**Product**
AC servo motor, 300 W, with built-in position feedback.

**Who and why**
- For a machine builder who sells small automatic machines, makes its own drives and has its motors made under contract.
- The motor turns one horizontal axis that starts, stops and reverses all day. It needn't hold the axis with the power off.

**Targets**
- 300 W at 3,000 rpm, continuous: 0.95 N m. Peak 2.9 N m, top speed 4,000 rpm.
- Shaft load: 200 N radial, 17 mm in front of the mounting face, and 70 N axial either way.
- Bearing life: 20,000 h at 3,000 rpm.
- At most 215 mm long behind the mounting face, and 3.5 kg.
- Motors stand side by side at 90 mm pitch. Cable fittings are on one free side, within 75 mm of the axis.

**Must fit**
- Machine plate: 80 mm square flange, 70 h7 pilot 3 mm high, four 6 mm holes on a 90 mm circle.
- Coupling or pulley: shaft 14 h6, ending 30 mm in front of the mounting face; shoulder 3 mm in front of it; key 5 × 5 × 20; M5 thread in the end. The hub may butt on the shoulder.
- Drive: 200 V three-phase, 3.3 A continuous, 10 A peak.
- Feedback: 5 V, 2,000 pulses a turn, index and commutation signals, all RS-422. Separate power and signal cables.

**Environment and service**
- Room up to 40 °C, with oil at the shaft, dust and splashes (IP54).
- The feedback unit can be replaced without taking the rotor out.

**Volume and cost**
- 6,000 a year. A middle-priced product: cost counts, but so does a long life.

**Maker**
- A contract motor maker with machining, winding, assembly and test. Its suppliers cover sheet metal, plastics, castings, forgings, profiles, powder metal, rubber, springs and electronics.

The designer's answer:

## What the shaft and the drive ask for

Rated torque is 300 W / 314 rad/s = 0.95 N m. The drive's limits then set the winding: at least 0.95 / 3.3 = 0.29 N m per ampere.

The radial load acts 29 mm in front of the front bearing's centre, and the bearings are 108 mm apart. The front one carries 200 × 137 / 108 = 254 N, the rear one 54 N.

At 4,000 rpm, 2,000 lines give 133 kHz. The read head is rated for 150 kHz. Nothing has to be held with the power off, so there is no brake.

## Main choices

| Choice | Taken | Alternative | Why it loses |
|---|---|---|---|
| Winding | 12 slots, 8 poles, one coil round each tooth | 24 slots, distributed | Coils cross each other; heads of about 15 mm instead of 7 add copper and 16 mm of length |
| Stack | 70 mm | 50 mm | Needs 1.4 times the ampere-turns, so about 1.5 times the copper loss; the length is available |
| Body | Profile between two cast brackets | One deep casting | At 1.5° draft, a 114 mm core tapers 3 mm a side, against a finished wall of 3.5 mm |
| Feedback | Optical disc | Resolver | Needs excitation and a converter before it can give RS-422 pulses |
| Fixed bearing | Rear | Front | Over 137 mm and a 60 K rise, the housing outgrows the shaft by 0.09 mm, which would shift a 0.4 mm encoder gap |

## Torque from a 36 mm bore

The bore lets the 35 mm front bearing through on the finished rotor. Peak shear at the bore is 2.9 / (2π × 0.018² × 0.07) = 20 kPa.

Each tooth carries 27 turns of 0.71 mm wire, four coils to a phase. I estimate 0.35 N m/A warm. That gives 1.0 N m at 2.9 A and 3.1 N m at 8.8 A, before saturation. Line EMF at 4,000 rpm is 0.35 × 419 / √3 = 85 V, well inside a 200 V supply. At about 0.8 Ω a phase cold, rated copper loss is 3 × 2.9² × 0.8 × 1.3 = 26 W.

A 2.35 mm winding needle has to pass each 2.8 mm slot mouth and leaves a 2.6 mm lane between coils. Copper fills only 21 of 87 mm² of slot, about 25%. That is the price of an undivided stator ring.

Twelve slots and eight poles cog 24 times a turn, every 15°. Two rows of magnets offset by 7.5° cancel the main cogging wave. Both rotor cores are the same piece: the keyway is 3.75° off a pole, and the second core is turned end for end. A 0.25 mm aramid band holds the magnets and leaves 0.5 mm of air.

## Keeping the stack tight in aluminium

The stack is 0.05 to 0.155 mm oversize in its 66 mm bore. Heating the frame by 150 K opens it by 0.23 mm, so the stack drops in. With both at 90 °C the smallest fit has gone, so a 4 mm dowel in a notch carries the torque from there: 88 N at peak, or 7 MPa in shear. It also clocks the winding.

At the tight limit, 0.155 / 66 × 69 GPa = 162 MPa in the frame if the stack didn't yield at all. The alloy yields at about 170 MPa. The stack does give, but the thin walls stretch more than the platforms, and the dowel's hole is a notch. This peak must be worked out before release, then tested; if it reaches yield, the fit's upper limit must drop.

## Bearings and thrust

A 6201 at the rear is held both ways by shoulders, a circlip and a screwed plate. A 6003 in front floats on a wave spring. The spring's rate is 104 N / 2.3 mm = 45 N/mm, so over a room of 1.65 to 2.4 mm it pushes with 110 to 76 N. That exceeds the 70 N pull by only 6 N, less than a spring's usual load tolerance. Its maker must guarantee over 70 N at 2.4 mm to keep the rotor on its shoulder; until then, only circlip and plate are sure to hold the pull.

Front bearing: P = 0.56 × 254 + 1.9 × 110 = 351 N. With C = 6 kN, life is about 28,000 h at 3,000 rpm. The rear one, with thrust and spring together, reaches about 47,000 h.

## An encoder that comes off by itself

Everything behind the rear bracket belongs to the encoder, and a second lip seal keeps bearing grease off the disc. The hub stands on a shaft shoulder, and the board on posts, 22 mm above the bracket's seat; together they set the 0.4 mm gap, which tolerances may cut to 0.1 mm. Key, flats and stator dowel set commutation within about 4°, and the holder turns 8° each way to trim it. Two notches in the board let a driver reach its screws.

## Pieces and processes at 6,000 a year

| Piece | Material | Process | What it asks of the shape |
|---|---|---|---|
| Frame | Aluminium 6063-T6 | Extruded, sawn, bored | One section all along |
| Flange and rear brackets, cover, encoder holder | Aluminium A380 | Die-cast, seats machined | Draft, cored thick places, 0.5 mm stock |
| Laminations | M400-50A, 0.5 mm | Stamped | One outline, 140 times |
| End insulators | PBT-GF30 V0 | Moulded | Parted at the stack's face |
| Slot liners, wedges | PET | Die-cut; liners hot-folded | Straight folds |
| Shaft | Steel C45 | Turned, milled, ground | Steps fall toward both ends |
| Rotor cores | Sintered steel | Pressed, reamed, broached | Ribs along the press stroke |
| Bearing plate | Steel S355 | Stamped, recess turned | Flat blank |
| Encoder hub, balance rings | Brass C360 | Turned | Round |
| Gasket | Nitrile | Die-cut | Flat |
| Board | FR4 | Etched, placed, soldered | Chips for its 80 °C surroundings |

Bearings, seals, springs, magnets, disc, lamp, read head, glands, plugs and screws are bought.

## Cables and earth

Both cables leave upward through M16 glands, power from the frame and signal from the cover. The power gland's thread stands 1.25 mm into the bore, so the rear spigot has a scallop that clears it by 0.5 mm. The earth screw sits opposite this gland's hole and is driven through it. The phase cores plug into a socket on the coil heads. Signal wires lie in one spare turn, so the cover can be drawn back before the plug is pulled.

## Order of assembly

1. Wind and varnish the stator; shrink the frame onto it.
2. Build and balance the rotor; screw its rear bearing into the rear bracket.
3. Lead in the power cores, fit the earth, plug in the stator and screw in the gland's body.
4. Screw on the flange bracket with its spring, lower the rotor in from the rear, then press in the front seal.
5. Fit holder, disc and board, trim against the back EMF, and close the cover.

To replace the encoder, take out the four long cover screws. The rotor and its bearings stay in place.

## Check against the brief

| Target | Verdict |
|---|---|
| 0.95 N m continuous within 3.3 A, 40 °C room | To be tested: 2.9 A estimated, temperature decides |
| 2.9 N m peak within 10 A | To be tested: 8.8 A estimated |
| 4,000 rpm | Met on voltage and encoder frequency |
| 200 N radial, 70 N axial | Met: 200 N × 29 mm bends the 17 mm shaft with 12 MPa, or 39 MPa with peak torque and a notch factor of 3, against some 250 MPa for C45; solid stops take the thrust both ways |
| 20,000 h | Fatigue life met by calculation: 28,000 h; the grease's life in a hot motor is to be tested |
| 215 mm behind the face | Met: 191 mm |
| 3.5 kg | Met by estimate: stator 1.0, rotor 0.7, housing 0.8, the rest with cables 0.2, in all 2.7 kg |
| 90 mm pitch; fittings within 75 mm | Met: 80 mm wide; 65 mm |
| Flange, shaft, key, thread | Sizes met: 80 mm, 70 h7 × 3, four 6 mm on 90 mm; 14 h6 × 30, 5 × 5 × 20, M5. The pilot's notches are open, see below |
| Feedback signals, separate cables | Open: the disc's tracks and two cables are there, but the RS-422 drivers aren't in the model yet and must be added to the board |
| IP54 | To be tested |
| Encoder replaceable | Met; the commutation angle has to be trimmed again afterwards |
| Middle price | Not costed |

Weak spots, still open:
- The slots are poorly filled; if the motor runs too hot, the ring must be divided.
- The cover's gasket is only 1.2 mm wide under pressure beside each screw; if it leaks in the IP54 test, the cover's ribs must widen there.
- The front screws' counterbores notch the 70 mm pilot in four places; the buyer has yet to say whether the other 320° suffice; if not, the screws must move outward and the frame thicken there.
- There is no thermal switch, so the drive must watch overload. The buyer must be asked whether his does; if not, a sensor has to be added.

design.py (build123d, millimetres) builds the pieces and their assembly, and ends with product, the parts list, where each made piece names the folder of its shop programs. Its other words: bodies: what moves as one, the first standing still; joins: how the copies of a body hold; joints: a tree, each at 0 in the pose drawn; cables: drawn only; order: each copy with the way it comes from, and how far; show: about six seconds of the product at work; stands: false if it is held, hung or bolted down; mounted: what a wall, door or bench holds; part_of: the larger machine; in_place: wound, tied or threaded where it sits; yearly: how many are made in a year; spec: the ratings, loads, sizes and flows of such a product; drives: what moves each axis; tolerances: datums, sizes and fits that matter, by piece. Part 1 of 2:

FILE: design.py
"""AC servo motor, 300 W, 200 V, 3000 rpm: 12 slots, 8 poles, optical encoder.

Pieces on the motor's axis are built along their own Z, which runs to the rear;
their Y is up. Names that end in _X are stations behind the mounting face.
"""
from math import cos, radians, sin, tan

from build123d import *


# ---- Shop sizes
STOCK = 0.5  # left on a casting's machined faces
DRAFT = 1.5
CORE_DRAFT = 3
LEAD_IN, EDGE = 0.5, 0.3  # chamfers on fits, and on small pieces
CLEAR = {3: 3.4, 4: 4.5}  # clearance holes by thread
PITCH = {3: 0.5, 4: 0.7, 5: 0.8, 16: 1.5}
SPIGOT_PLAY = 0.03
SPIGOT_L = 6
PIN_FIT = 0.02  # dowels are pressed into holes reamed so much under size
FRONT_ORING, REAR_ORING, ORING_CORD = 63, 64.5, 1
GROOVE_FROM, GROOVE_W, GROOVE_DEPTH = 1.2, 1.4, 0.75  # O-ring groove, from the spigot's root

# ---- Flange bracket: the usual 80 mm servo flange, pilot 70 h7, four holes on a 90 circle
FLANGE, FLANGE_R, FLANGE_T, FLANGE_BLEND = 80, 8, 8, 1
AXIS_HEIGHT = FLANGE / 2
PAD_W, FRAME_X = 46, 11
PILOT_D, PILOT_H = 70, 3
MOUNT_PCD, MOUNT_D = 90, 6
RECESS_R, NOSE_R, RECESS_Z = 31, 16, 1  # ring recess in the front face
NOSE_X = -1.5  # set back, so that a hub on the shaft's shoulder runs clear
POCKET_R, HUB_R, WEB_Z = 29.5, 21, 4.5
RIBS, RIB_T = 6, 2.5
RELIEF_R, RELIEF_W, RELIEF_FROM, RELIEF_ARC = 34.6, 2.6, 58, 48
FACE_SLOT_R, FACE_SLOT_W, FACE_SLOT_FROM, FACE_SLOT_ARC = 38.6, 3, 41, 20  # cored in the mounting face
HEAD_BORE, HEAD_SEAT_X = 8, 6.5  # counterbores of the front screws
SCREW_R, SCREW_ANGLE, SCREW_L = 37.5, 28, 12  # four M4 at each end, set like a pinwheel

# ---- Frame
FRAME_L, BODY_R = 114, 36.5
PLATFORM_W, STEP_W, STEP_H = 30, 44, 37.5  # the same underneath
FINS, FIN_PITCH, FIN_T = 7, 7.3, 2.6
FRONT_BORE, STATOR_BORE, MOUTH_BORE = 65, 66, 66.5  # the stack passes the mouth freely
TAP_DEPTH, DRILL_DEPTH = 10, 12.5
POWER_GLAND_X = 113
PLATE_X, PLATE_L, PLATE_W, PLATE_T = 57.5, 37, 26, 0.3  # nameplate
REAR_X = FRAME_X + FRAME_L

# ---- Rear bracket
BRACKET_T, EAR_R = 4, 4.5
SEAT_R, SEAT_Z = 28, 6.5  # pilot of the cover, and seat of the encoder
HOLDER_PILOT_D, HOLDER_PILOT_H, HOLDER_PLAY = 24, 3, 0.02
REAR_POCKET_R, REAR_HUB_R, REAR_WEB_Z = 30, 19.5, 1.5
SPOKE_W, BOSS_R = 6.5, 3  # four spokes carry the screws of cover and bearing plate
CLIP_ROOM_R, CLIP_ROOM_Z = 12, 3  # behind the bearing
COVER_TAP, COVER_DRILL = 7.6, 8.5  # the cover's screws end in blind holes
SCALLOP_PLAY, SCALLOP_DEPTH = 0.5, 10  # in the spigot's end, round the power gland's thread

# ---- Encoder cover
COVER_L, COVER_R, COVER_DRAFT = 61, 30.4, 0.7
COVER_IN_R, COVER_END, COVER_IN_DRAFT, LUG_IN_R = 28.2, 4, 1.1, 2.9
LUG_CIRCLE_R, LUG_R, LUG_L, LUG_ANGLE = 29.5, 3.9, 57.5, 45
GLAND_BOSS, GLAND_BOSS_H, GLAND_BOSS_BLEND = 25, 36, 1.2
GASKET_T, GASKET_SET, GASKET_WEB = 1, 0.8, 3.1  # free and squeezed
FOOT_R = 31.4  # beyond it the lugs stand on the bracket and limit the gasket's squeeze
MOUTH_Z = -GASKET_SET - STOCK
COVER_X = REAR_X + BRACKET_T + GASKET_SET
SIGNAL_GLAND_X = COVER_X + COVER_L - GLAND_BOSS / 2

# ---- Glands, M16 x 1.5 (EN 62444), and cables
GLAND_THREAD, GLAND_THREAD_L, GLAND_AF = 16, 8, 19
GLAND_HEX_H, GLAND_NUT_Z, GLAND_NUT_H, GLAND_SEAL_Z = 5.5, 8.5, 16.5, 13
GLAND_NECK_Z, GLAND_SEAL_R, GLAND_SEAL_L, GLAND_SQUEEZE = 17, 5.5, 9.5, 0.3
GLAND_TOP = GLAND_NUT_Z + GLAND_NUT_H
GLAND_ORING = 17  # under the collar
CABLE_D = 7
JACKET_IN = 6.5  # how far a cable's jacket reaches below its gland's collar
CORE_D, WIRE_D, SLEEVE_D, BUNDLE_D = 1.8, 0.71, 1.5, 4
LOOP_R, LOOP_Y, LOOP_Z, LOOP_X, LOOP_PITCH = 13.5, 9, 2, 183.5, 5.5  # service loop in the cover
EARTH_ANGLE, EARTH_SEAT_R, EARTH_SEAT_D = 270, 33.9, 12  # in the frame, facing the power gland's hole
WASHER_T, LUG_T, LUG_KNEE, LUG_BEND, LUG_TAIL, BARREL_R = 1, 1, 4.5, 40, 7, 1.6  # earth lug

# ---- Bearings and seals: bore, outside, width
# The fixed bearing is next to the encoder, and the spring loads the rotor toward it:
# a push on the shaft meets solid shoulders, and the frame's growth with heat goes into the spring.
FRONT_BEARING, FRONT_BEARING_X = (17, 35, 10), 7  # 6003, floating
REAR_BEARING = (12, 32, 10)  # 6201, fixed
REAR_BEARING_X = REAR_X - REAR_BEARING[2]
SPRING_ROOM, SPRING_H = 1.8, 2  # wave spring: its room, 1.65 to 2.4 over all tolerances and heat, and its drawn height
SPRING_X = FRONT_BEARING_X - SPRING_ROOM
FRONT_SEAL, FRONT_SEAL_X, SEAL_STOP = (16, 26, 5), -1, 1  # goes in from the front, against a shoulder
REAR_SEAL, REAR_SEAL_Z = (10, 18, 4), 4
RETAINER_W, RETAINER_R, RETAINER_BORE, RETAINER_T = 38, 5, 26, 4  # bearing plate
RETAINER_RECESS, RETAINER_PLAY = 1, 0.2  # it centres on the outer ring
RETAINER_SCREW_R, RETAINER_SCREW_L, RETAINER_HEAD_D, RETAINER_HEAD_Z = 20, 16, 6.5, 3.2  # sunk in the encoder's seat, 0.5 N m
RETAINER_NIP = 0.4  # the plate stays clear of the hub, even on the narrowest ring
RETAINER_X = REAR_BEARING_X + RETAINER_RECESS - RETAINER_T
CLIP_GROOVE_D, CLIP_GROOVE_W, CLIP_T = 11.5, 1.1, 1  # DIN 471, 12 x 1

# ---- Stator
SLOTS, SHEETS, SHEET_T = 12, 140, 0.5
STATOR_X, STACK = 29, SHEETS * SHEET_T
STATOR_END_X = STATOR_X + STACK
SHRINK_FIT, GAP_D = 0.09, 36  # the front bearing passes through the bore
SHRINK_BAND = [-0.02, 0.065]  # on the stack's outside, which grows as its die wears
# a dowel at the start of the seat guides the stack by its notch, and holds it when the frame is hot
LOCK_X, LOCK_ANGLE, LOCK_D, LOCK_L, LOCK_TIP_R = STATOR_END_X - 3, 270, 4, 8, 31.8
NOTCH_W, NOTCH_R = LOCK_D + 0.1, 31.5
# a winding needle of 2.35 passes the mouth, and the lane of 2.6 that parts the two phases in a slot
TOOTH_W, SLOT_MOUTH, SLOT_TOP, SLOT_BOTTOM, SLOT_R, SLOT_TOP_R = 4.4, 2.8, 19.1, 29.4, 0.75, 0.5
COIL_FROM, COIL_TO, COIL_HEAD, COIL_GAP = 20.5, 28.4, 7, 1.35
# creepage from coil to iron: 2.5 round the liner's lips, which the wedge laps, and 3 at the stack's ends
INSULATOR_T, INSULATOR_H, INSULATOR_R, INSULATOR_WALL = 3, 7.5, 31.6, 1.3
LINER_T, LINER_L, WEDGE_T, WEDGE_W = 0.25, STACK + 2 * INSULATOR_T, 1, 4.9
JOINT_R, JOINT_L, JOINT_W, JOINT_H = 26, 6, 3.2, 2.6
START_COILS, STAR_COIL = (10, 9, 8), 6  # where U, V and W start, and where they meet
LINK_R, LINK_STEP, LINK_RISE = 21.8, 2.2, 1.2  # sleeved links on the front coil heads, each phase on its own circle
# the stator's socket lies on the first coil's rear head: length, width, height, and height of the mated pair
STATOR_SOCKET, STATOR_SOCKET_AT, STATOR_PLUG_DEPTH, STATOR_PLUG_PITCH = (10, 6, 13, 20), (24.2, -12), 4.5, 3
HALF_SLOT = 180 / SLOTS
COIL_START_X, COIL_END_X = STATOR_X - COIL_HEAD, STATOR_END_X + COIL_HEAD

# ---- Rotor
POLES, SKEW, ROW_L = 8, 7.5, STACK / 2
CORE_R, CORE_BORE, CORE_PLAY = 14.5, 18, 0.02  # the cores slide over their key, and are bonded
CORE_RIB_W, CORE_RIB_H = 1.1, 0.7
CORE_KEY_X, CORE_KEY_PLAY, CORE_KEY_TOP, CORE_MARK_D = STATOR_X + ROW_L, 0.03, 11.3, 2.4
MAGNET_ARC, MAGNET_T, MAGNET_EDGE, MAGNET_L = 40, 2.75, 0.95, ROW_L - 0.5
BAND_T = 0.25
RING_D, RING_T, RING_FIT = 32, 4, 0.05  # the brass rings stay tight on a hot rotor
FRONT_RING_BORE, REAR_RING_BORE = CORE_BORE, 17

# ---- Shaft: end 14 h6 x 30, with a DIN 6885 A key 5 x 5 x 20
SHAFT_D, SHAFT_OUT = 14, 30
KEY_W, KEY_L, KEY_DEPTH, KEY_X, KEY_ANGLE = 5, 20, 3, -17, -30
KEYWAY_W = KEY_W - 0.03  # P9
DRAW_THREAD, DRAW_TAP, DRAW_DRILL, DRAW_CENTRE_D = 5, 12.5, 17, 8.1  # DIN 332 D M5, to draw a coupling on
DRAW_RELIEF_D, DRAW_RELIEF_L = 5.3, 4  # keeps the thread off the centre's cone
BEARING_FIT = 0.004  # k5
COLLAR_D, REAR_COLLAR_D = 20, 16.5
STUB_D, STUB_X, SHAFT_END_X = 6, 139, 150
FLAT_DEPTH, FLAT_L = 0.5, 6
SEAL_LEAD, FRONT_CONE, REAR_CONE = 20, 0.3, 0.8  # angle and rise of the cones that take up the seals' lips
CENTRE_D, CENTRE_PILOT_D, CENTRE_L = 2.12, 1, 1.9  # rear centre hole, DIN 332 A 1

# ---- Encoder
HOLDER_X = REAR_X + SEAT_Z
HOLDER_R, HOLDER_T, HAT_R, HAT_H, HOLDER_HOLE = 26, 3, 15, 6, 12
# Key, flats and the stator's dowel clock the disc to the magnets and the winding within 4 degrees; two slots trim the rest.
CLAMP_R, CLAMP_SWING = 22.3, 8
POST_R, POST_D, POST_H, POST_ANGLE, POST_TAP, POST_DRILL = 21.5, 6, 22, 30, 7.5, 9
# two dowels, either side of the read head, locate the board: in a hole and in a slot
DOWEL_D, DOWEL_L, DOWEL_IN, DOWEL_REAM, DOWEL_DRILL, DOWEL_PLAY, DOWEL_SLOT = 2.5, 6, 3.5, 4.5, 5.5, 0.05, 3.1
DOWELS = [POST_ANGLE + 14, 180 - POST_ANGLE - 14]
TRACK_R, TOWER_D, TOWER_H, LAMP_D, LAMP_L, LAMP_SLOT = 13.5, 9, 16, 5, 6, 2.5
LAMP_BORE = LAMP_D + 0.1
HUB_X, HUB_D, HUB_L, HUB_PILOT_D, HUB_PILOT_L, SET_SCREW_Z, SET_SCREW_L = STUB_X, 16, 10, 12, 2, 4, 5
HUB_PLAY, HUB_FLAT = 0.02, 0.8
DISC_D, DISC_T, DISC_PLAY = 35, 1, 0.1  # the play is room to centre the pattern before the bond sets
MASK_GAP = 0.4  # with the hub on its shoulder; 0.1 to 0.5 over all tolerances and the bearing's play
DISC_X = HUB_X + HUB_L
BOARD_X, BOARD_R, BOARD_T, BOARD_HOLE = HOLDER_X + POST_H, 25.5, 1.6, 3.2
BOARD_NOTCH, BOARD_NOTCH_R = 12, 3
HEAD_W, HEAD_L, HEAD_H = 9, 9, BOARD_X - DISC_X - DISC_T - MASK_GAP
# connectors: length, width, height of the socket, and of the mated pair
SOCKET, SOCKET_Y = (18, 5, 6.5, 9), -12.5  # JST PHD, 16 ways
LAMP_SOCKET, LAMP_SOCKET_Y, PIN_PITCH = (5.9, 4.5, 6, 8), 22, 2  # JST PH, 2 ways

POWER_PLUG, POWER_PLUG_AT = (10, 10, 24), (74, 118)
SIGNAL_PLUG, SIGNAL_PLUG_AT = (22, 14, 24), (100, 122)

AXIS = Plane((0, 0, AXIS_HEIGHT), x_dir=(0, 1, 0), z_dir=(1, 0, 0)).location
FLIP = Rot(180, 0, 0)
UPRIGHT = Rot(-90, 0, 0)
ON_BASE = (Align.CENTER, Align.CENTER, Align.MIN)


def polar(r, angle):
    return r * cos(radians(angle)), r * sin(radians(angle))


def lean(height, angle=DRAFT):
    """How far a drafted wall moves over its height."""
    return height * tan(radians(angle))


def station(x, angle=0, r=0):
    """A place on the motor's axis, or r off it."""
    return AXIS * Rot(0, 0, angle) * Pos(r, 0, x)


def outline(points, plane=Plane.XZ):
    """A closed sketch through (u, v) or (u, v, corner radius); on XZ it is a half section to revolve."""
    with BuildSketch(plane) as sketch:
        with BuildLine():
            Polyline(*[p[:2] for p in points], close=True)
        make_face()
        for u, v, radius in (p for p in points if len(p) == 3):
            fillet(sketch.vertices().sort_by_distance((u, v, 0))[0], radius)
    return sketch.sketch


def corners(sketch, r_from, r_to):
    """The sketch's corners that lie between two radii."""
    return [v for v in sketch.vertices() if r_from < Vector(v.X, v.Y).length < r_to]


def edges_at(part, z):
    return part.edges().filter_by(lambda e: abs(e.bounding_box().min.Z - z) < 0.01 and e.bounding_box().size.Z < 0.01)


def drafted(sketch, amount, angle, end_radius=0):
    """Prisms that narrow by the angle as they leave the sketch, with the far edges rounded."""
    solids = []
    for face in sketch.faces():
        z = face.center().Z
        prism = Solid.extrude(face, (0, 0, amount))
        walls = prism.faces().filter_by(lambda f: f.bounding_box().size.Z > 0.01)
        prism = prism.draft(walls, Plane((0, 0, z), z_dir=(0, 0, amount)), angle)
        solids.append(prism.fillet(end_radius, edges_at(prism, z + amount)) if end_radius else prism)
    return solids


def curved_slots(count, r, width, start, arc, z):
    with BuildSketch(Plane.XY.offset(z)) as slots:
        for angle in range(start, start + 360, 360 // count):
            SlotArc(Edge.make_circle(r, start_angle=angle, end_angle=angle + arc), width)
    return slots.sketch


def spigot_cut(d, root, way):
    """What the lathe takes off round a spigot and its seating face; way is +1 or -1 along Z."""
    r, far = (d - SPIGOT_PLAY) / 2, FLANGE
    steps = [(far, 0), (r, 0), (r, GROOVE_FROM), (r - GROOVE_DEPTH, GROOVE_FROM), (r - GROOVE_DEPTH, GROOVE_FROM + GROOVE_W),
             (r, GROOVE_FROM + GROOVE_W), (r, SPIGOT_L - LEAD_IN), (r - LEAD_IN, SPIGOT_L), (r - LEAD_IN, SPIGOT_L + 2), (far, SPIGOT_L + 2)]
    return outline([(u, root + way * v) for u, v in steps])


# ======================================================================== housing
FLANGE_HUB_Z = FRAME_X + SPIGOT_L
SEAL_R, SEAL_FLOOR = FRONT_SEAL[1] / 2, FRONT_SEAL_X + FRONT_SEAL[2]
SEAL_BORE = [(SEAL_R + LEAD_IN, NOSE_X), (SEAL_R, NOSE_X + LEAD_IN), (SEAL_R, SEAL_FLOOR)]
FLANGE_BORE = [(SEAL_R - SEAL_STOP, NOSE_X), (SEAL_R - SEAL_STOP, SPRING_X), (FRONT_BEARING[1] / 2, SPRING_X),
               (FRONT_BEARING[1] / 2, FLANGE_HUB_Z - LEAD_IN), (FRONT_BEARING[1] / 2 + LEAD_IN, FLANGE_HUB_Z)]


def cored_bore(bore, way):
    """The core that leaves stock in a stepped bore; it draws toward way along Z."""
    walls = [(a[0], a[1], b[1]) for a, b in zip(bore, bore[1:]) if a[0] == b[0]]
    points = [(0, walls[0][1] - way * 2)]
    for k, (r, z0, z1) in enumerate(walls):
        start = z0 + way * STOCK if k else z0 - way * 2
        end = walls[k + 1][1] + way * STOCK if k + 1 < len(walls) else z1 + way * 2
        root = (0.6,) if k else ()
        points += [(r - STOCK / 2 - lean(abs(end - start), 2), start, *root), (r - STOCK / 2, end)]
    return outline(points + [(0, points[-1][1])])


def flange_casting():
    """The flange bracket as it leaves the die, parted at its mounting face."""
    pad_top, hub_top = FRAME_X + STOCK, FLANGE_HUB_Z + STOCK
    front, nose = -PILOT_H - STOCK, NOSE_X - STOCK
    with BuildPart() as casting:
        with BuildSketch(Plane.XY.offset(-STOCK)):
            RectangleRounded(FLANGE, FLANGE, FLANGE_R)
        extrude(amount=pad_top + STOCK, taper=1)
        # corner reliefs for the mounting bolts
        with BuildSketch(Plane.XY.offset(pad_top), mode=Mode.PRIVATE) as relief:
            with Locations((PAD_W / 2, PAD_W / 2)):
                Rectangle(FLANGE / 2, FLANGE / 2, align=Align.MIN)
            Circle(BODY_R, mode=Mode.SUBTRACT)
            fillet(corners(relief, 0, BODY_R + 1), 3)
        with PolarLocations(0, 4):
            add(drafted(relief.sketch, FLANGE_T - pad_top, CORE_DRAFT, 0.8), mode=Mode.SUBTRACT)
        rim = edges_at(casting.part, FLANGE_T).filter_by(lambda e: Vector(e.center().X, e.center().Y).length > MOUNT_PCD / 2)
        fillet(rim, FLANGE_BLEND)
        # pilot, spigot and bearing hub
        spigot_r, pilot_r = FRONT_BORE / 2 + STOCK, PILOT_D / 2 + STOCK
        revolve(outline([(0, front), (pilot_r, front), (pilot_r + 0.2, -STOCK, 0.8), (pilot_r + 2, -STOCK), (pilot_r + 2, 1), (spigot_r + 2, 1),
                         (spigot_r + 2, pad_top), (spigot_r + 0.2, pad_top, 0.8), (spigot_r, hub_top), (0, hub_top)]), Axis.Z)
        revolve(outline([(0, front), (0, nose), (NOSE_R, nose), (NOSE_R + 0.3, RECESS_Z, 1.5), (RECESS_R - 0.3, RECESS_Z, 1.5), (RECESS_R, front)]),
                Axis.Z, mode=Mode.SUBTRACT)
        # pockets between the ribs
        with BuildSketch(Plane.XY.offset(hub_top), mode=Mode.PRIVATE) as pockets:
            Circle(POCKET_R)
            Circle(HUB_R, mode=Mode.SUBTRACT)
            with PolarLocations(HUB_R, RIBS, 90):
                Rectangle(POCKET_R, RIB_T, mode=Mode.SUBTRACT)
            fillet(pockets.vertices(), 1.6)
        add(drafted(pockets.sketch, WEB_Z - hub_top, 2, 1), mode=Mode.SUBTRACT)
        revolve(cored_bore(FLANGE_BORE, 1), Axis.Z, mode=Mode.SUBTRACT)
        # curved slots core out the thick rim: four under the frame, and four in the mounting face
        slots = curved_slots(4, RELIEF_R, RELIEF_W, RELIEF_FROM, RELIEF_ARC, pad_top + 1)
        add(drafted(slots, WEB_Z - pad_top - 1, CORE_DRAFT, 0.7), mode=Mode.SUBTRACT)
        slots = curved_slots(4, FACE_SLOT_R, FACE_SLOT_W, FACE_SLOT_FROM, FACE_SLOT_ARC, -STOCK)
        add(drafted(slots, WEB_Z + STOCK, CORE_DRAFT, 0.8), mode=Mode.SUBTRACT)
        # cored leads of the holes
        with Locations((0, 0, -STOCK)), PolarLocations(MOUNT_PCD / 2, 4, 45):
            Cone(MOUNT_D / 2 - 0.7, MOUNT_D / 2 - 0.25, FLANGE_T + STOCK, align=ON_BASE, mode=Mode.SUBTRACT)
        with Locations((0, 0, front)), PolarLocations(SCREW_R, 4, SCREW_ANGLE):
            Cone(HEAD_BORE / 2 - 0.25, HEAD_BORE / 2 - 0.75, HEAD_SEAT_X - STOCK - front, align=ON_BASE, mode=Mode.SUBTRACT)
    return casting.part


def make_flange_bracket():
    pilot_r, step_r = PILOT_D / 2, (NOSE_R + RECESS_R) / 2
    with BuildPart() as bracket:
        add(flange_casting())
        # turned: nose, pilot and mounting face; seating face and spigot; bores of the seal and the bearing
        revolve(outline([(0, NOSE_X), (step_r, NOSE_X), (step_r, -PILOT_H), (pilot_r - LEAD_IN, -PILOT_H), (pilot_r, LEAD_IN - PILOT_H), (pilot_r, 0),
                         (FLANGE, 0), (FLANGE, -2 * PILOT_H), (0, -2 * PILOT_H)]), Axis.Z, mode=Mode.SUBTRACT)
        fillet(bracket.faces().filter_by(Plane.XY).sort_by_distance((0, FLANGE / 2 - 1, 0))[0].outer_wire().edges(), FLANGE_BLEND)
        revolve(spigot_cut(FRONT_BORE, FRAME_X, 1), Axis.Z, mode=Mode.SUBTRACT)
        revolve(outline([(0, NOSE_X), *FLANGE_BORE, (BODY_R, FLANGE_HUB_Z), (BODY_R, FLANGE_HUB_Z + 2), (0, FLANGE_HUB_Z + 2)]), Axis.Z, mode=Mode.SUBTRACT)
        revolve(outline([(0, NOSE_X), *SEAL_BORE, (0, SEAL_FLOOR)]), Axis.Z, mode=Mode.SUBTRACT)
        with PolarLocations(MOUNT_PCD / 2, 4, 45):
            Hole(MOUNT_D / 2)
        with Locations(Plane.XY.offset(-PILOT_H).rotated((180, 0, 0))), PolarLocations(SCREW_R, 4, -SCREW_ANGLE):
            CounterBoreHole(CLEAR[4] / 2, HEAD_BORE / 2, HEAD_SEAT_X + PILOT_H)
    return bracket.part


def tapped_hole(d, thread_depth, drill_depth):
    """A blind tapped hole that runs down from z = 0."""
    core = (d - PITCH[d]) / 2
    with BuildPart() as hole:
        revolve(outline([(0, 0), (d / 2, 0), (d / 2, -thread_depth), (core, -thread_depth), (core, -drill_depth), (0, -drill_depth - lean(core, 20))]), Axis.Z)
    return hole.part


def drilled_hole(d, depth):
    """A blind hole that runs down from z = 0, and ends in the drill's point."""
    with BuildPart() as hole:
        revolve(outline([(0, 0), (d / 2, 0), (d / 2, -depth), (0, -depth - lean(d / 2, 20))]), Axis.Z)
    return hole.part


def frame_section():
    """The extrusion's outline: a round body, two platforms and two finned sides."""
    with BuildSketch() as section:
        Circle(BODY_R)
        RectangleRounded(PLATFORM_W, FLANGE, 0.6)
        RectangleRounded(STEP_W, 2 * STEP_H, 0.8)
        with GridLocations(0, FIN_PITCH, 1, FINS):
            SlotOverall(FLANGE, FIN_T)
        # the groove over each side screw is filled
        with PolarLocations(0, 2), Locations((0, (FINS - 2) / 2 * FIN_PITCH)):
            Rectangle(STEP_H, FIN_PITCH, align=(Align.MIN, Align.CENTER))
        fillet(corners(section, BODY_R - 0.01, BODY_R + 0.01), 1.2)
        fillet([v for v in section.vertices() if abs(abs(v.X) - STEP_H) < 0.01 or abs(abs(v.Y) - STEP_H) < 0.01 and abs(v.X) < PLATFORM_W / 2 + 0.1], 0.8)
    return section.sketch


SEAT_FROM, SEAT_TO = STATOR_X - FRAME_X, STATOR_END_X - FRAME_X
FRAME_BORE = [(MOUTH_BORE / 2 + LEAD_IN, FRAME_L), (MOUTH_BORE / 2, FRAME_L - 2 * LEAD_IN), (MOUTH_BORE / 2, SEAT_TO + 2 * LEAD_IN), (STATOR_BORE / 2, SEAT_TO),
              (STATOR_BORE / 2, SEAT_FROM), (FRONT_BORE / 2, SEAT_FROM), (FRONT_BORE / 2, 2 * LEAD_IN), (FRONT_BORE / 2 + LEAD_IN, 0)]


def make_frame():
    with BuildPart() as frame:
        extrude(frame_section(), FRAME_L)
        revolve(outline([(0, FRAME_L), *FRAME_BORE, (0, 0)]), Axis.Z, mode=Mode.SUBTRACT)
        with Locations((0, 0, FRAME_L)), PolarLocations(SCREW_R, 4, SCREW_ANGLE):
            add(tapped_hole(4, TAP_DEPTH, DRILL_DEPTH), mode=Mode.SUBTRACT)
        with Locations(FLIP), PolarLocations(SCREW_R, 4, -SCREW_ANGLE):
            add(tapped_hole(4, TAP_DEPTH, DRILL_DEPTH), mode=Mode.SUBTRACT)
        with Locations(Pos(0, FLANGE / 2, POWER_GLAND_X - FRAME_X) * UPRIGHT):
            Hole(GLAND_THREAD / 2, FLANGE / 4)
        with Locations(Pos(*polar(FLANGE / 2, LOCK_ANGLE), LOCK_X - FRAME_X) * UPRIGHT * FLIP):
            Hole((LOCK_D - PIN_FIT) / 2, FLANGE / 4)
        # the earth's bare seat and its thread
        with Locations(Pos(*polar(EARTH_SEAT_R - 2, EARTH_ANGLE), POWER_GLAND_X - FRAME_X) * UPRIGHT):
            CounterBoreHole(4 / 2, EARTH_SEAT_D / 2, 2, FLANGE / 4)
    return frame.part


REAR_TOP_Z, REAR_HUB_Z = SEAT_Z + HOLDER_PILOT_H, RETAINER_RECESS + RETAINER_NIP - REAR_BEARING[2]
REAR_BORE = [(REAR_SEAL[0] / 2 + 1.5, REAR_TOP_Z), (REAR_SEAL[0] / 2 + 1.5, REAR_SEAL_Z + REAR_SEAL[2]), (REAR_SEAL[1] / 2, REAR_SEAL_Z + REAR_SEAL[2]),
             (REAR_SEAL[1] / 2, CLIP_ROOM_Z + LEAD_IN), (REAR_SEAL[1] / 2 + LEAD_IN, CLIP_ROOM_Z), (CLIP_ROOM_R, CLIP_ROOM_Z), (CLIP_ROOM_R, 0),
             (REAR_BEARING[1] / 2, 0), (REAR_BEARING[1] / 2, REAR_HUB_Z + LEAD_IN), (REAR_BEARING[1] / 2 + LEAD_IN, REAR_HUB_Z)]
GASKET_EYE_R, EYE_SEAT_D = CLEAR[3] / 2 + GASKET_WEB, 10


def rear_casting():
    """The rear bracket as it leaves the die, parted at the face that meets the frame."""
    spigot_r, spigot_end, hub_end = MOUTH_BORE / 2 + STOCK, -SPIGOT_L, REAR_HUB_Z - STOCK
    plate_top, seat_top, seat_r, pilot_r = BRACKET_T + STOCK, SEAT_Z + STOCK, SEAT_R + STOCK, HOLDER_PILOT_D / 2 + STOCK
    with BuildPart() as casting:
        with BuildSketch(Plane.XY.offset(-STOCK)) as plate:
            Circle(BODY_R)
            with PolarLocations(SCREW_R, 4, SCREW_ANGLE):
                Circle(EAR_R)
            fillet(corners(plate, 0, FLANGE), 3)
        extrude(amount=BRACKET_T + 2 * STOCK, taper=2)
        # the cover's pilot, the holder's pilot, the spigot and the bearing hub
        revolve(outline([(0, seat_top), (seat_r, seat_top), (seat_r + 0.15, plate_top, 0.8), (seat_r + 2, plate_top), (seat_r + 2, 0), (0, 0)]), Axis.Z)
        revolve(outline([(0, REAR_TOP_Z + STOCK), (pilot_r, REAR_TOP_Z + STOCK), (pilot_r + 0.2, seat_top, 0.8), (pilot_r + 2, seat_top), (pilot_r + 2, 0),
                         (spigot_r + 2, 0), (spigot_r + 2, -STOCK), (spigot_r + 0.2, -STOCK, 0.8), (spigot_r, spigot_end), (0, spigot_end)]), Axis.Z)
        with BuildSketch(Plane.XY.offset(spigot_end), mode=Mode.PRIVATE) as hub:
            Circle(REAR_HUB_R)
            with PolarLocations(RETAINER_SCREW_R, 4, LUG_ANGLE):
                Circle(BOSS_R)
            fillet([v for v in corners(hub, 0, REAR_HUB_R + 0.01) if abs(v.Y) > 1], 1)
        add(drafted(hub.sketch, hub_end - spigot_end, CORE_DRAFT))
        # pockets between the spokes
        with BuildSketch(Plane.XY.offset(spigot_end), mode=Mode.PRIVATE) as pocket:
            Circle(REAR_POCKET_R)
            Circle(REAR_HUB_R + 0.3, mode=Mode.SUBTRACT)
            with PolarLocations(REAR_HUB_R, 4, LUG_ANGLE):
                Rectangle(REAR_POCKET_R, SPOKE_W, mode=Mode.SUBTRACT)
            fillet(pocket.vertices(), 1.4)
        add(drafted(pocket.sketch, REAR_WEB_Z - spigot_end, CORE_DRAFT, 0.8), mode=Mode.SUBTRACT)
        revolve(cored_bore(REAR_BORE, -1), Axis.Z, mode=Mode.SUBTRACT)
        # a scallop in the spigot's end clears the power gland's thread
        with Locations(Pos(0, BODY_R, POWER_GLAND_X - REAR_X) * UPRIGHT):
            Hole(GLAND_THREAD / 2 + SCALLOP_PLAY, SCALLOP_DEPTH)
    return casting.part


def make_rear_bracket():
    pilot_r = (HOLDER_PILOT_D - HOLDER_PLAY) / 2
    with BuildPart() as bracket:
        add(rear_casting())
        # turned: seating face and spigot; bores of the bearing and the seal; the cover's and the holder's seats
        revolve(spigot_cut(MOUTH_BORE, 0, -1), Axis.Z, mode=Mode.SUBTRACT)
        revolve(outline([(0, REAR_TOP_Z), *REAR_BORE, (BODY_R, REAR_HUB_Z), (BODY_R, REAR_HUB_Z - 2), (0, REAR_HUB_Z - 2)]), Axis.Z, mode=Mode.SUBTRACT)
        revolve(outline([(0, REAR_TOP_Z), (pilot_r - LEAD_IN, REAR_TOP_Z), (pilot_r, REAR_TOP_Z - LEAD_IN), (pilot_r, SEAT_Z), (SEAT_R - LEAD_IN, SEAT_Z),
                         (SEAT_R, SEAT_Z - LEAD_IN), (SEAT_R, BRACKET_T), (FLANGE, BRACKET_T), (FLANGE, REAR_TOP_Z + 2), (0, REAR_TOP_Z + 2)]),
                Axis.Z, mode=Mode.SUBTRACT)
        with PolarLocations(SCREW_R, 4, SCREW_ANGLE):
            Hole(CLEAR[4] / 2)
        # spot faces notch the pilot for the cover's ribs and the gasket's eyes
        with Locations((0, 0, SEAT_Z)), PolarLocations(LUG_CIRCLE_R, 4, LUG_ANGLE):
            Hole(EYE_SEAT_D / 2, SEAT_Z - BRACKET_T)
        with Locations((0, 0, BRACKET_T)), PolarLocations(LUG_CIRCLE_R, 4, LUG_ANGLE):
            add(tapped_hole(3, COVER_TAP, COVER_DRILL), mode=Mode.SUBTRACT)
        with PolarLocations(CLAMP_R, 2):
            Hole(3 / 2)
        with Locations((0, 0, SEAT_Z)), PolarLocations(RETAINER_SCREW_R, 4, LUG_ANGLE):
            CounterBoreHole(CLEAR[3] / 2, RETAINER_HEAD_D / 2, SEAT_Z - RETAINER_HEAD_Z)
    return bracket.part


def cover_outside():
    """The cover's outer body: a cup with the gland's boss and four lugs."""
    over = COVER_L + 5
    with BuildPart() as body:
        revolve(outline([(0, MOUTH_Z), (COVER_R, MOUTH_Z), (COVER_R - lean(over - MOUTH_Z, COVER_DRAFT), over), (0, over)]), Axis.Z)
        # gland boss, drafted for a slide and blended into the cup
        with BuildSketch(Plane.XZ.offset(-GLAND_BOSS_H + 11)), Locations((0, COVER_L)):
            RectangleRounded(GLAND_BOSS + 0.5, 2 * GLAND_BOSS + 0.5, 1.5)
        extrude(amount=-11 - STOCK, taper=DRAFT)
        split(bisect_by=Plane.XY.offset(over), keep=Keep.BOTTOM)
        fillet(body.edges().filter_by(lambda e: COVER_R - 6 < e.center().Y and e.bounding_box().max.Y < COVER_R and COVER_L / 2 < e.center().Z < COVER_L), 0.8)
        split(bisect_by=Plane.XY.offset(COVER_L), keep=Keep.BOTTOM)
        fillet(edges_at(body.part, COVER_L).filter_by(lambda e: e.center().Y < GLAND_BOSS_H), 1.5)
        fillet(body.faces().sort_by(Axis.Y)[-1].edges(), GLAND_BOSS_BLEND)
        # the end stands proud of the lugs, and is scalloped for the screw heads
        with Locations((0, 0, MOUTH_Z)), PolarLocations(LUG_CIRCLE_R, 4, LUG_ANGLE):
            Cone(LUG_R, LUG_R - lean(LUG_L - MOUTH_Z, COVER_DRAFT), LUG_L - MOUTH_Z, align=ON_BASE)
        fillet(body.edges(Select.NEW).filter_by(lambda e: e.bounding_box().size.Z > LUG_L), 0.8)
        with Locations((0, 0, LUG_L)), PolarLocations(LUG_CIRCLE_R, 4, LUG_ANGLE):
            Cone(3.3, 3.5, COVER_L - LUG_L, align=ON_BASE, mode=Mode.SUBTRACT)
    return body.part


def cover_room():
    """The room inside the cover, with a rib behind each lug."""
    with BuildPart() as room:
        with BuildSketch(Plane.XY.offset(MOUTH_Z)) as mouth:
            Circle(COVER_IN_R)
            with PolarLocations(LUG_CIRCLE_R, 4, LUG_ANGLE):
                Circle(LUG_IN_R, mode=Mode.SUBTRACT)
            fillet(mouth.vertices(), 3)
        extrude(amount=COVER_L - COVER_END - MOUTH_Z, taper=COVER_IN_DRAFT)
        fillet(edges_at(room.part, COVER_L - COVER_END), 1.5)
    return room.part


def make_encoder_cover():
    with BuildPart() as cover:
        add(cover_outside())
        add(cover_room(), mode=Mode.SUBTRACT)
        # milled: the feet, the rim and the gland's seat
        split(bisect_by=Plane.XY.offset(-GASKET_SET), keep=Keep.TOP)
        with Locations(FLIP):
            Cylinder(FOOT_R, GASKET_SET, align=ON_BASE, mode=Mode.SUBTRACT)
        split(bisect_by=Plane.XZ.offset(-GLAND_BOSS_H), keep=Keep.TOP)
        with PolarLocations(LUG_CIRCLE_R, 4, LUG_ANGLE):
            Hole(CLEAR[3] / 2)
        with Locations(Pos(0, GLAND_BOSS_H, COVER_L - GLAND_BOSS / 2) * UPRIGHT):
            Hole(GLAND_THREAD / 2, GLAND_BOSS_H / 2)
    return cover.part


def make_cover_gasket():
    """Its sealing line passes inside the four screws."""
    with BuildPart() as gasket:
        with BuildSketch() as sheet:
            Circle(FOOT_R)
            Circle(SEAT_R + 0.1, mode=Mode.SUBTRACT)
            with PolarLocations(LUG_CIRCLE_R, 4, LUG_ANGLE):
                Circle(GASKET_EYE_R)
            Circle(SEAT_R + 0.1 + GASKET_WEB, mode=Mode.INTERSECT)
            with PolarLocations(LUG_CIRCLE_R + CLEAR[3] / 2, 4, LUG_ANGLE):
                SlotCenterToCenter(CLEAR[3], CLEAR[3], mode=Mode.SUBTRACT)
            fillet(corners(sheet, SEAT_R, SEAT_R + 0.2), 0.5)
        extrude(amount=GASKET_T)
    return gasket.part


def make_bearing_plate():
    """Its recess centres it on the rear bearing's outer ring, which it draws against the bracket's shoulder."""
    with BuildPart() as plate:
        with BuildSketch():
            RectangleRounded(RETAINER_W, RETAINER_W, RETAINER_R)
        extrude(amount=RETAINER_T)
        with Locations((0, 0, RETAINER_T)):
            CounterBoreHole(RETAINER_BORE / 2, (REAR_BEARING[1] + RETAINER_PLAY) / 2, RETAINER_RECESS)
        with PolarLocations(RETAINER_SCREW_R, 4, LUG_ANGLE):
            Hole(3 / 2)
    return plate.part


def make_nameplate():
    with BuildPart() as plate:
        with BuildSketch():
            RectangleRounded(PLATE_L, PLATE_W, 0.5)
        extrude(amount=PLATE_T)
    return plate.part


# ======================================================================== stator
def flank(s, wall=0):
    """Half the width of a slot, s from the axis, inside a lining of that wall."""
    return (s * sin(radians(HALF_SLOT)) - TOOTH_W / 2 - wall) / cos(radians(HALF_SLOT))


def both_sides(half):
    """A slot's line of corners, continued by its mirror image."""
    return half + [(p[0], -p[1], *p[2:]) for p in half[::-1]]


def slot_lining(wall=0):
    """From the mouth's edge round one half of a slot, inside a lining of that wall."""
    top, floor = SLOT_TOP + wall, SLOT_BOTTOM - wall
    return [(top, SLOT_MOUTH / 2), (top, flank(top, wall), SLOT_TOP_R - wall), (floor, flank(floor, wall), SLOT_R - wall)]


SLOT = both_sides([(GAP_D / 2 - 1, SLOT_MOUTH / 2), *slot_lining()])
NOTCH = [(NOTCH_R, NOTCH_W / 2, 0.3), (NOTCH_R, -NOTCH_W / 2, 0.3), (NOTCH_R + 2, -NOTCH_W / 2), (NOTCH_R + 2, NOTCH_W / 2)]


def make_stator_lamination():
    with BuildPart() as lamination:
        with BuildSketch():
            Circle((STATOR_BORE + SHRINK_FIT) / 2)
            Circle(GAP_D / 2, mode=Mode.SUBTRACT)
            with PolarLocations(0, SLOTS, HALF_SLOT):
                add(outline(SLOT, Plane.XY), mode=Mode.SUBTRACT)
            with PolarLocations(0, 1, LOCK_ANGLE):
                add(outline(NOTCH, Plane.XY), mode=Mode.SUBTRACT)
        extrude(amount=SHEET_T)
    return lamination.part


def make_end_insulator():
    """Covers the end of the stack; a lip on each tooth and an outer wall keep the coil heads."""
    wall_h, inner = INSULATOR_H - INSULATOR_T, GAP_D / 2 + 0.3
    with BuildPart() as insulator:
        with BuildSketch():
            Circle(INSULATOR_R)
            Circle(inner, mode=Mode.SUBTRACT)
            with PolarLocations(0, SLOTS, HALF_SLOT):
                add(outline(SLOT, Plane.XY), mode=Mode.SUBTRACT)
        extrude(amount=INSULATOR_T)
        revolve(outline([(INSULATOR_R, INSULATOR_T), (INSULATOR_R - lean(wall_h), INSULATOR_H, 0.4),
                         (INSULATOR_R - INSULATOR_WALL, INSULATOR_H, 0.4), (INSULATOR_R - INSULATOR_WALL - lean(wall_h), INSULATOR_T)]), Axis.Z)
        fillet(edges_at(insulator.part, INSULATOR_T).filter_by(lambda e: e.is_closed and e.radius < INSULATOR_R - 1), 0.4)
        with BuildSketch(Plane.XY.offset(INSULATOR_T)):
            with PolarLocations((inner + COIL_FROM) / 2, SLOTS):
                Rectangle(COIL_FROM - inner - 0.1, TOOTH_W - 0.2)
        extrude(amount=wall_h, taper=1)
    return insulator.part


def make_slot_liner():
    """Polyester film that lies on the slot's floor and flanks, with a lip folded under each tooth tip."""
    with BuildPart() as liner:
        extrude(outline(both_sides(slot_lining()) + both_sides(slot_lining(LINER_T))[::-1], Plane.XY), LINER_L, dir=(0, 0, 1))
    return liner.part


def make_slot_wedge():
    """Shuts the slot between the liner's lips and the coils."""
    with BuildPart() as wedge:
        Box(WEDGE_W, LINER_L, WEDGE_T, align=ON_BASE)
    return wedge.part


def make_coil():
    # 27 turns of 0.71 enamelled wire, needle-wound round one tooth, drawn as their envelope
    with BuildPart() as coil:
        for u in (COIL_FROM, COIL_TO):
            with BuildSketch(Plane.YZ.offset(u)):
                RectangleRounded(2 * (lean(u, HALF_SLOT) - COIL_GAP), STACK + 2 * COIL_HEAD, 3)
        loft(ruled=True)
        with BuildSketch(Plane.YZ):
            RectangleRounded(TOOTH_W + 2 * LINER_T, STACK + 2 * INSULATOR_T, 0.25)
        extrude(amount=SLOT_BOTTOM, mode=Mode.SUBTRACT)
    return coil.part


def make_lead_joint():
    with BuildPart() as joint:
        with BuildSketch(Plane.XZ), Locations((0, JOINT_H / 2)):
            RectangleRounded(JOINT_W, JOINT_H, 0.7)
        extrude(amount=JOINT_L / 2, both=True)
    return joint.part


# ======================================================================== rotor
RING_X = STATOR_X - RING_T
CORE_SEAT_D = CORE_BORE - CORE_PLAY
# the shaft's steps, from the drive end: diameter, and where each ends
STEP_ENDS = [(SHAFT_D, -PILOT_H), (FRONT_SEAL[0], FRONT_BEARING_X - 1), (FRONT_BEARING[0] + BEARING_FIT, FRONT_BEARING_X + FRONT_BEARING[2]),
             (COLLAR_D, RING_X), (FRONT_RING_BORE + RING_FIT, STATOR_X), (CORE_SEAT_D, STATOR_END_X - LEAD_IN),
             (REAR_RING_BORE + RING_FIT, STATOR_END_X + RING_T + 1), (REAR_COLLAR_D, REAR_BEARING_X),
             (REAR_BEARING[0] + BEARING_FIT, REAR_X + CLIP_ROOM_Z - LEAD_IN), (REAR_SEAL[0], STUB_X), (STUB_D - HUB_PLAY, SHAFT_END_X)]
SHAFT_STEPS = [(d, z0, z1) for (d, z1), z0 in zip(STEP_ENDS, [-SHAFT_OUT, *(z for _, z in STEP_ENDS)])]
COLLAR, REAR_COLLAR = 3, 7  # the steps that the bearings stand against
SEAL_CONES = {1: FRONT_CONE, 9: REAR_CONE}  # the seals' tracks; both are smaller than the bearing seats behind them
KEYWAYS = [(KEY_X, SHAFT_D / 2 - KEY_DEPTH), (CORE_KEY_X, CORE_SEAT_D / 2 - KEY_DEPTH)]  # station and floor


def step_profile(k, stock=0):
    """One step, with a lead-in on the side from which its mate is pushed on; stock is what is left on it to grind."""
    d, z0, z1 = SHAFT_STEPS[k]
    below = max([other for other, *_ in SHAFT_STEPS[max(k - 1, 0):k + 2] if other < d], default=0)
    r, rise = d / 2, SEAL_CONES.get(k, min(EDGE if k else LEAD_IN, (d - below) / 2))
    run = (rise + stock) / tan(radians(SEAL_LEAD if k in SEAL_CONES else 45))
    if rise < 0.1:  # the ring's own chamfer leads it over so low a step
        return [(r + stock, z0), (r + stock, z1)]
    start = [(r - rise, z0), (r + stock, z0 + run)] if k <= COLLAR else [(r + stock, z0)]
    return start + ([(r + stock, z1 - run), (r - rise, z1)] if k >= COLLAR else [(r + stock, z1)])


def shaft_profile():
    points = [(round(r, 4), z) for k in range(len(SHAFT_STEPS)) for r, z in step_profile(k)]
    return list(dict.fromkeys(points))


def make_shaft():
    front, rear = DRAW_CENTRE_D / 2, CENTRE_D / 2
    with BuildPart() as shaft:
        revolve(outline([(0, -SHAFT_OUT + lean(front, 60)), (front, -SHAFT_OUT), *shaft_profile(), (rear, SHAFT_END_X), (0, SHAFT_END_X - lean(rear, 60))]), Axis.Z)
        with Locations(Pos(0, 0, -SHAFT_OUT) * FLIP):
            add(tapped_hole(DRAW_THREAD, DRAW_TAP, DRAW_DRILL), mode=Mode.SUBTRACT)
            add(drilled_hole(DRAW_RELIEF_D, DRAW_RELIEF_L), mode=Mode.SUBTRACT)
        with Locations((0, 0, SHAFT_END_X)):
            add(drilled_hole(CENTRE_PILOT_D, CENTRE_L), mode=Mode.SUBTRACT)
        revolve(outline([(CLIP_GROOVE_D / 2, REAR_X), (COLLAR_D / 2, REAR_X), (COLLAR_D / 2, REAR_X + CLIP_GROOVE_W),
                         (CLIP_GROOVE_D / 2, REAR_X + CLIP_GROOVE_W)]), Axis.Z, mode=Mode.SUBTRACT)
        # in one line: the keyways of the drive end and of the cores, and the flat for the encoder hub's set screw
        for x, floor in KEYWAYS:
            with BuildSketch(Plane.YZ.offset(floor)), Locations((0, x)):
                SlotOverall(KEY_L, KEYWAY_W, rotation=90)
            extrude(amount=KEY_W, mode=Mode.SUBTRACT)
        with Locations((STUB_D / 2 - FLAT_DEPTH, 0, HUB_X + SET_SCREW_Z)):
            Box(STUB_D, STUB_D, FLAT_L, align=(Align.MIN, Align.CENTER, Align.CENTER), mode=Mode.SUBTRACT)
    return shaft.part


def make_key():
    with BuildPart() as key:
        with BuildSketch(Plane.YZ):
            SlotOverall(KEY_L, KEY_W, rotation=90)
        extrude(amount=KEY_W)
    return key.part


def core_section():
    """The poles stand half the skew off the keyway."""
    with BuildSketch() as section:
        Circle(CORE_R)
        with PolarLocations(CORE_R, POLES, 180 / POLES - SKEW / 2):
            RectangleRounded(2 * CORE_RIB_H, CORE_RIB_W, 0.3)
    return section.sketch


def core_blank():
    """Sintered sleeve; its low ribs space the magnets, and a dimple marks one end."""
    with BuildPart() as blank:
        extrude(core_section(), ROW_L)
        Hole(CORE_BORE / 2)
        chamfer(blank.edges().filter_by(GeomType.CIRCLE).filter_by(lambda e: abs(e.radius - CORE_BORE / 2) < 0.01), LEAD_IN)
        with Locations(Pos(-(CORE_R + CORE_BORE / 2) / 2, 0, ROW_L) * FLIP):
            Cone(CORE_MARK_D / 2, CORE_MARK_D / 4, LEAD_IN, align=ON_BASE, mode=Mode.SUBTRACT)
    return blank.part


def make_rotor_core():
    """Two of them, with their dimpled ends together on one key, give the skew."""
    with BuildPart() as core:
        add(core_blank())
        Box(CORE_KEY_TOP, KEY_W + CORE_KEY_PLAY, ROW_L, align=(Align.MIN, Align.CENTER, Align.MIN), mode=Mode.SUBTRACT)
    return core.part


def crown(angle):
    """Three points on a magnet's outer face."""
    return polar(CORE_R + MAGNET_EDGE, angle - MAGNET_ARC / 2), polar(CORE_R + MAGNET_T, angle), polar(CORE_R + MAGNET_EDGE, angle + MAGNET_ARC / 2)


def make_magnet():
    with BuildPart() as magnet:
        with BuildSketch():
            with BuildLine():
                outer = ThreePointArc(*crown(0))
                inner = CenterArc((0, 0), CORE_R, -MAGNET_ARC / 2, MAGNET_ARC)
                Line(outer @ 0, inner @ 0)
                Line(outer @ 1, inner @ 1)
            make_face()
        extrude(amount=MAGNET_L / 2, both=True)
    return magnet.part


def make_rotor_band():
    """Aramid wound wet over both rows; its resin fills the valleys between the magnets."""
    with BuildPart() as band:
        Cylinder(CORE_R + MAGNET_T + BAND_T, STACK, align=ON_BASE)
        for row in range(2):
            with BuildSketch(Plane.XY.offset(row * ROW_L)):
                with BuildLine():
                    for angle in range(0, 360, 360 // POLES):
                        arc = ThreePointArc(*crown(angle + row * SKEW))
                        Line(arc @ 1, crown(angle + row * SKEW + 360 / POLES)[0])
                make_face()
            extrude(amount=ROW_L, dir=(0, 0, 1), mode=Mode.SUBTRACT)
    return band.part


def balance_ring(bore):
    with BuildPart() as ring:
        Cylinder(RING_D / 2, RING_T, align=ON_BASE)
        Hole(bore / 2)
        chamfer(ring.edges().filter_by(GeomType.CIRCLE), EDGE)
    return ring.part


def make_front_balance_ring():
    return balance_ring(FRONT_RING_BORE)


def make_rear_balance_ring():
    return balance_ring(REAR_RING_BORE)


# ======================================================================== encoder
HOLDER_RECESS = HOLDER_PILOT_H + 0.5
POSTS = [POST_ANGLE + 120 * k for k in range(3)]
DOWEL_CORE = DOWEL_D - 0.2

def holder_casting():
    """The encoder holder as it leaves the die, parted at its underside."""
    pilot_r = HOLDER_PILOT_D / 2 - STOCK
    with BuildPart() as casting:
        revolve(outline([(0, -STOCK), (HOLDER_R, -STOCK), (HOLDER_R - 0.15, HOLDER_T, 0.3), (HAT_R, HOLDER_T, 1), (HAT_R - 0.2, HAT_H, 1), (0, HAT_H)]), Axis.Z)
        # three posts; two are drawn out to carry a dowel
        with BuildSketch(Plane.XY.offset(POST_H + STOCK)):
            for post, dowel in zip(POSTS, DOWELS):
                a, b = Vector(polar(POST_R, post)), Vector(polar(POST_R, dowel))
                SlotCenterPoint((a + b) / 2, b, POST_D)
            with Locations(polar(POST_R, POSTS[2])):
                Circle(POST_D / 2)
        extrude(amount=HOLDER_T - POST_H - STOCK, taper=-1.2)
        fillet(edges_at(casting.part, HOLDER_T).filter_by(lambda e: HAT_R + 2 < Vector((e @ 0).X, (e @ 0).Y).length < HOLDER_R - 0.8), 0.5)
        # two curved slots for the clamp screws
        slots = curved_slots(2, CLAMP_R, CLEAR[3] + 0.3, -CLAMP_SWING, 2 * CLAMP_SWING, HOLDER_T)
        add(drafted(slots, -HOLDER_T - STOCK, CORE_DRAFT), mode=Mode.SUBTRACT)
        # the lamp's tower, slotted for the leads
        with Locations((0, TRACK_R, HOLDER_T)):
            Cone(TOWER_D / 2 + 0.3, TOWER_D / 2, TOWER_H - HOLDER_T, align=ON_BASE)
        fillet(casting.edges(Select.NEW), 0.5)
        with BuildSketch(Plane.XY.offset(TOWER_H)), Locations((0, TRACK_R + TOWER_D / 4)):
            SlotOverall(TOWER_D, LAMP_SLOT + 0.7, rotation=90)
        extrude(amount=HAT_H + 0.2 - TOWER_H, taper=2, mode=Mode.SUBTRACT)
        revolve(outline([(0, -STOCK), (pilot_r, -STOCK), (pilot_r - 0.2, HOLDER_RECESS - STOCK, 0.6), (HOLDER_HOLE / 2 + 0.2, HOLDER_RECESS - STOCK),
                         (HOLDER_HOLE / 2, HAT_H), (0, HAT_H)]), Axis.Z, mode=Mode.SUBTRACT)
    return casting.part


def make_encoder_holder():
    pilot_r = HOLDER_PILOT_D / 2
    with BuildPart() as holder:
        add(holder_casting())
        split(bisect_by=Plane.XY, keep=Keep.TOP)
        split(bisect_by=Plane.XY.offset(POST_H), keep=Keep.BOTTOM)
        revolve(outline([(0, 0), (pilot_r + LEAD_IN, 0), (pilot_r, LEAD_IN), (pilot_r, HOLDER_RECESS), (0, HOLDER_RECESS)]), Axis.Z, mode=Mode.SUBTRACT)
        with Locations((0, 0, POST_H)), PolarLocations(POST_R, 3, POST_ANGLE):
            add(tapped_hole(3, POST_TAP, POST_DRILL), mode=Mode.SUBTRACT)
        with Locations([(*polar(POST_R, angle), POST_H) for angle in DOWELS]):
            CounterBoreHole(DOWEL_CORE / 2, (DOWEL_D - PIN_FIT) / 2, DOWEL_REAM, DOWEL_DRILL)
        with Locations((0, TRACK_R, TOWER_H)):
            Hole(LAMP_BORE / 2, LAMP_L)
    return holder.part


def make_encoder_hub():
    bore, pilot, end = STUB_D / 2, HUB_PILOT_D / 2, HUB_L + HUB_PILOT_L
    with BuildPart() as hub:
        revolve(outline([(bore, EDGE), (bore + EDGE, 0), (HUB_D / 2 - EDGE, 0), (HUB_D / 2, EDGE), (HUB_D / 2, HUB_L), (pilot, HUB_L),
                         (pilot, end - EDGE), (pilot - EDGE, end), (bore, end)]), Axis.Z)
        with Locations((0, 0, SET_SCREW_Z)), PolarLocations(HUB_D / 2, 2, 0, 180), Locations(Rot(0, 90, 0)):
            Hole(3 / 2, HUB_D / 2 - 1.5)
        # the flat that clocks the disc, in line with the first set screw
        with Locations((pilot - HUB_FLAT, 0, HUB_L)):
            Box(HUB_D, HUB_D, HUB_PILOT_L, align=(Align.MIN, Align.CENTER, Align.MIN), mode=Mode.SUBTRACT)
    return hub.part


def make_code_disc():
    """The index line and the commutation tracks are laid out from the flat in its bore."""
    bore = HUB_PILOT_D / 2 + DISC_PLAY
    with BuildPart() as disc:
        with BuildSketch():
            Circle(DISC_D / 2)
            Circle(bore, mode=Mode.SUBTRACT)
            with Locations((bore - HUB_FLAT, 0)):
                Rectangle(HUB_FLAT + 1, HUB_PILOT_D, align=(Align.MIN, Align.CENTER))
        extrude(amount=DISC_T)
    return disc.part


def make_encoder_lamp():
    with BuildPart() as lamp:
        revolve(outline([(0, 0), (LAMP_D / 2, 0), (LAMP_D / 2, LAMP_L), (LAMP_D / 2 - 0.4, LAMP_L), (LAMP_D / 2 - 0.4, LAMP_L + 0.8, 0.7), (0, LAMP_L + 0.8)]), Axis.Z)
    return lamp.part


def make_read_head():
    """Phototransistor array; the glass mask is its raised face. The four phases of A and B are interleaved in one field.

    It is set on the board within 0.02, in a fixture that picks up the two dowel holes, and bonded before it is soldered.
    """
    with BuildPart() as head:
        Box(HEAD_W, HEAD_L, HEAD_H - 0.5, align=ON_BASE)
        Box(HEAD_W - 2, HEAD_L - 2, HEAD_H, align=ON_BASE)
    return head.part


def make_encoder_board():
    with BuildPart() as board:
        with BuildSketch():
            Circle(BOARD_R)
            # a straight driver reaches the holder's screws through two notches, over the whole swing
            with PolarLocations(CLAMP_R - BOARD_NOTCH_R, 2):
                RectangleRounded(BOARD_NOTCH, BOARD_NOTCH, BOARD_NOTCH_R, align=(Align.MIN, Align.CENTER), mode=Mode.SUBTRACT)
            with PolarLocations(POST_R, 3, POST_ANGLE):
                Circle(BOARD_HOLE / 2, mode=Mode.SUBTRACT)
            with Locations(polar(POST_R, DOWELS[0])):
                Circle((DOWEL_D + DOWEL_PLAY) / 2, mode=Mode.SUBTRACT)
            with Locations(polar(POST_R, DOWELS[1])):
                SlotOverall(DOWEL_SLOT, DOWEL_D + DOWEL_PLAY, mode=Mode.SUBTRACT)
        extrude(amount=BOARD_T)
    return board.part


def plug_nose(length, width):
    """The keyed section that a plug and its socket share."""
    with BuildSketch() as nose:
        Rectangle(length - 1.4, width - 1.2)
        with Locations((0, width / 2)):
            Rectangle(3, 1.4)
    return nose.sketch


def header(length, width, height, _, floor=1.5):
    with BuildPart() as socket:
        Box(length, width, height, align=ON_BASE)
        extrude(Pos(0, 0, floor) * plug_nose(length, width), height, mode=Mode.SUBTRACT)
    return socket.part


def header_plug(length, width, height, mated, floor=1.5):
    with BuildPart() as plug:
        extrude(Pos(0, 0, floor) * plug_nose(length + 0.04, width + 0.04), height - floor)
        with Locations((0, 0, height)):
            Box(length, width, mated - height, align=ON_BASE)
    return plug.part


def make_stator_socket():
    return header(*STATOR_SOCKET, STATOR_SOCKET[2] - STATOR_PLUG_DEPTH)


def make_stator_plug():
    return header_plug(*STATOR_SOCKET, STATOR_SOCKET[2] - STATOR_PLUG_DEPTH)


# ======================================================================== standard parts
def cap_screw(d, length):
    """ISO 4762."""
    head, key = {3: (5.5, 2.5), 4: (7, 3)}[d]
    with BuildPart() as screw:
        revolve(outline([(0, -length), (0.38 * d, -length), (d / 2, 0.12 * d - length), (d / 2, 0), (head / 2, 0), (head / 2, 0.9 * d), (head / 2 - 0.1 * d, d), (0, d)]), Axis.Z)
        with BuildSketch(Plane.XY.offset(d)):
            RegularPolygon(key / 2, 6, major_radius=False)
        extrude(amount=-0.55 * d, mode=Mode.SUBTRACT)
    return screw.part


def make_bracket_screw():
    return cap_screw(4, SCREW_L)


def make_cover_screw():
    return cap_screw(3, 65)


def make_inner_screw():
    return cap_screw(3, 8)


def make_plate_screw():
    return cap_screw(3, RETAINER_SCREW_L)


def make_earth_screw():
    return cap_screw(4, 8)


def grub_screw(d, length):
    """ISO 4026."""
    with BuildPart() as screw:
        revolve(outline([(0, -length), (0.38 * d, -length), (d / 2, 0.12 * d - length), (d / 2, 0), (0, 0)]), Axis.Z)
        with BuildSketch():
            RegularPolygon(d / 4, 6, major_radius=False)
        extrude(amount=-d / 2, mode=Mode.SUBTRACT)
    return screw.part


def make_set_screw():
    return grub_screw(3, SET_SCREW_L)


def dowel(d, length):
    """ISO 2338."""
    with BuildPart() as pin:
        Cylinder(d / 2, length, align=ON_BASE)
        chamfer(pin.edges().filter_by(GeomType.CIRCLE), d / 10)
    return pin.part


def ring_depth(bore, outside):
    """How thick a ball bearing's rings are at their lands."""
    return 0.16 * (outside - bore)


def inner_ring(bore, outside, width):
    r, land, middle = bore / 2, bore / 2 + ring_depth(bore, outside), width / 2
    with BuildPart() as ring:
        revolve(outline([(r, 0, 0.6), (land, 0), (land, middle - 2), (land - 0.8, middle - 1.2), (land - 0.8, middle + 1.2), (land, middle + 2),
                         (land, width), (r, width, 0.6)]), Axis.Z)
    return ring.part


def outer_ring(bore, outside, width):
    # shields and balls are drawn with this ring, the balls as one ridge in the inner raceway
    r, land, middle = outside / 2, bore / 2 + ring_depth(bore, outside) + 0.03, width / 2
    face = r - 0.15 * (outside - bore)
    with BuildPart() as ring:
        revolve(outline([(r, 0, 0.6), (face, 0), (face, 0.3), (land, 0.3), (land, middle - 1.99), (land - 0.8, middle - 1.19), (land - 0.8, middle + 1.19),
                         (land, middle + 1.99), (land, width - 0.3), (face, width - 0.3), (face, width), (r, width, 0.6)]), Axis.Z)
    return ring.part


def lip_seal(bore, outside, width):
    """DIN 3760 form A; the lip points to -Z."""
    r, rim = bore / 2, outside / 2
    with BuildPart() as seal:
        revolve(outline([(rim, 0), (rim, width), (r + 0.8, width), (r, 1.4), (r, 1), (r + 0.6, 0.4), (r + 1.8, 0.4),
                         (r + 1.8, width - 1.2), (rim - 1.2, width - 1.2), (rim - 1.2, 0)]), Axis.Z)
    return seal.part
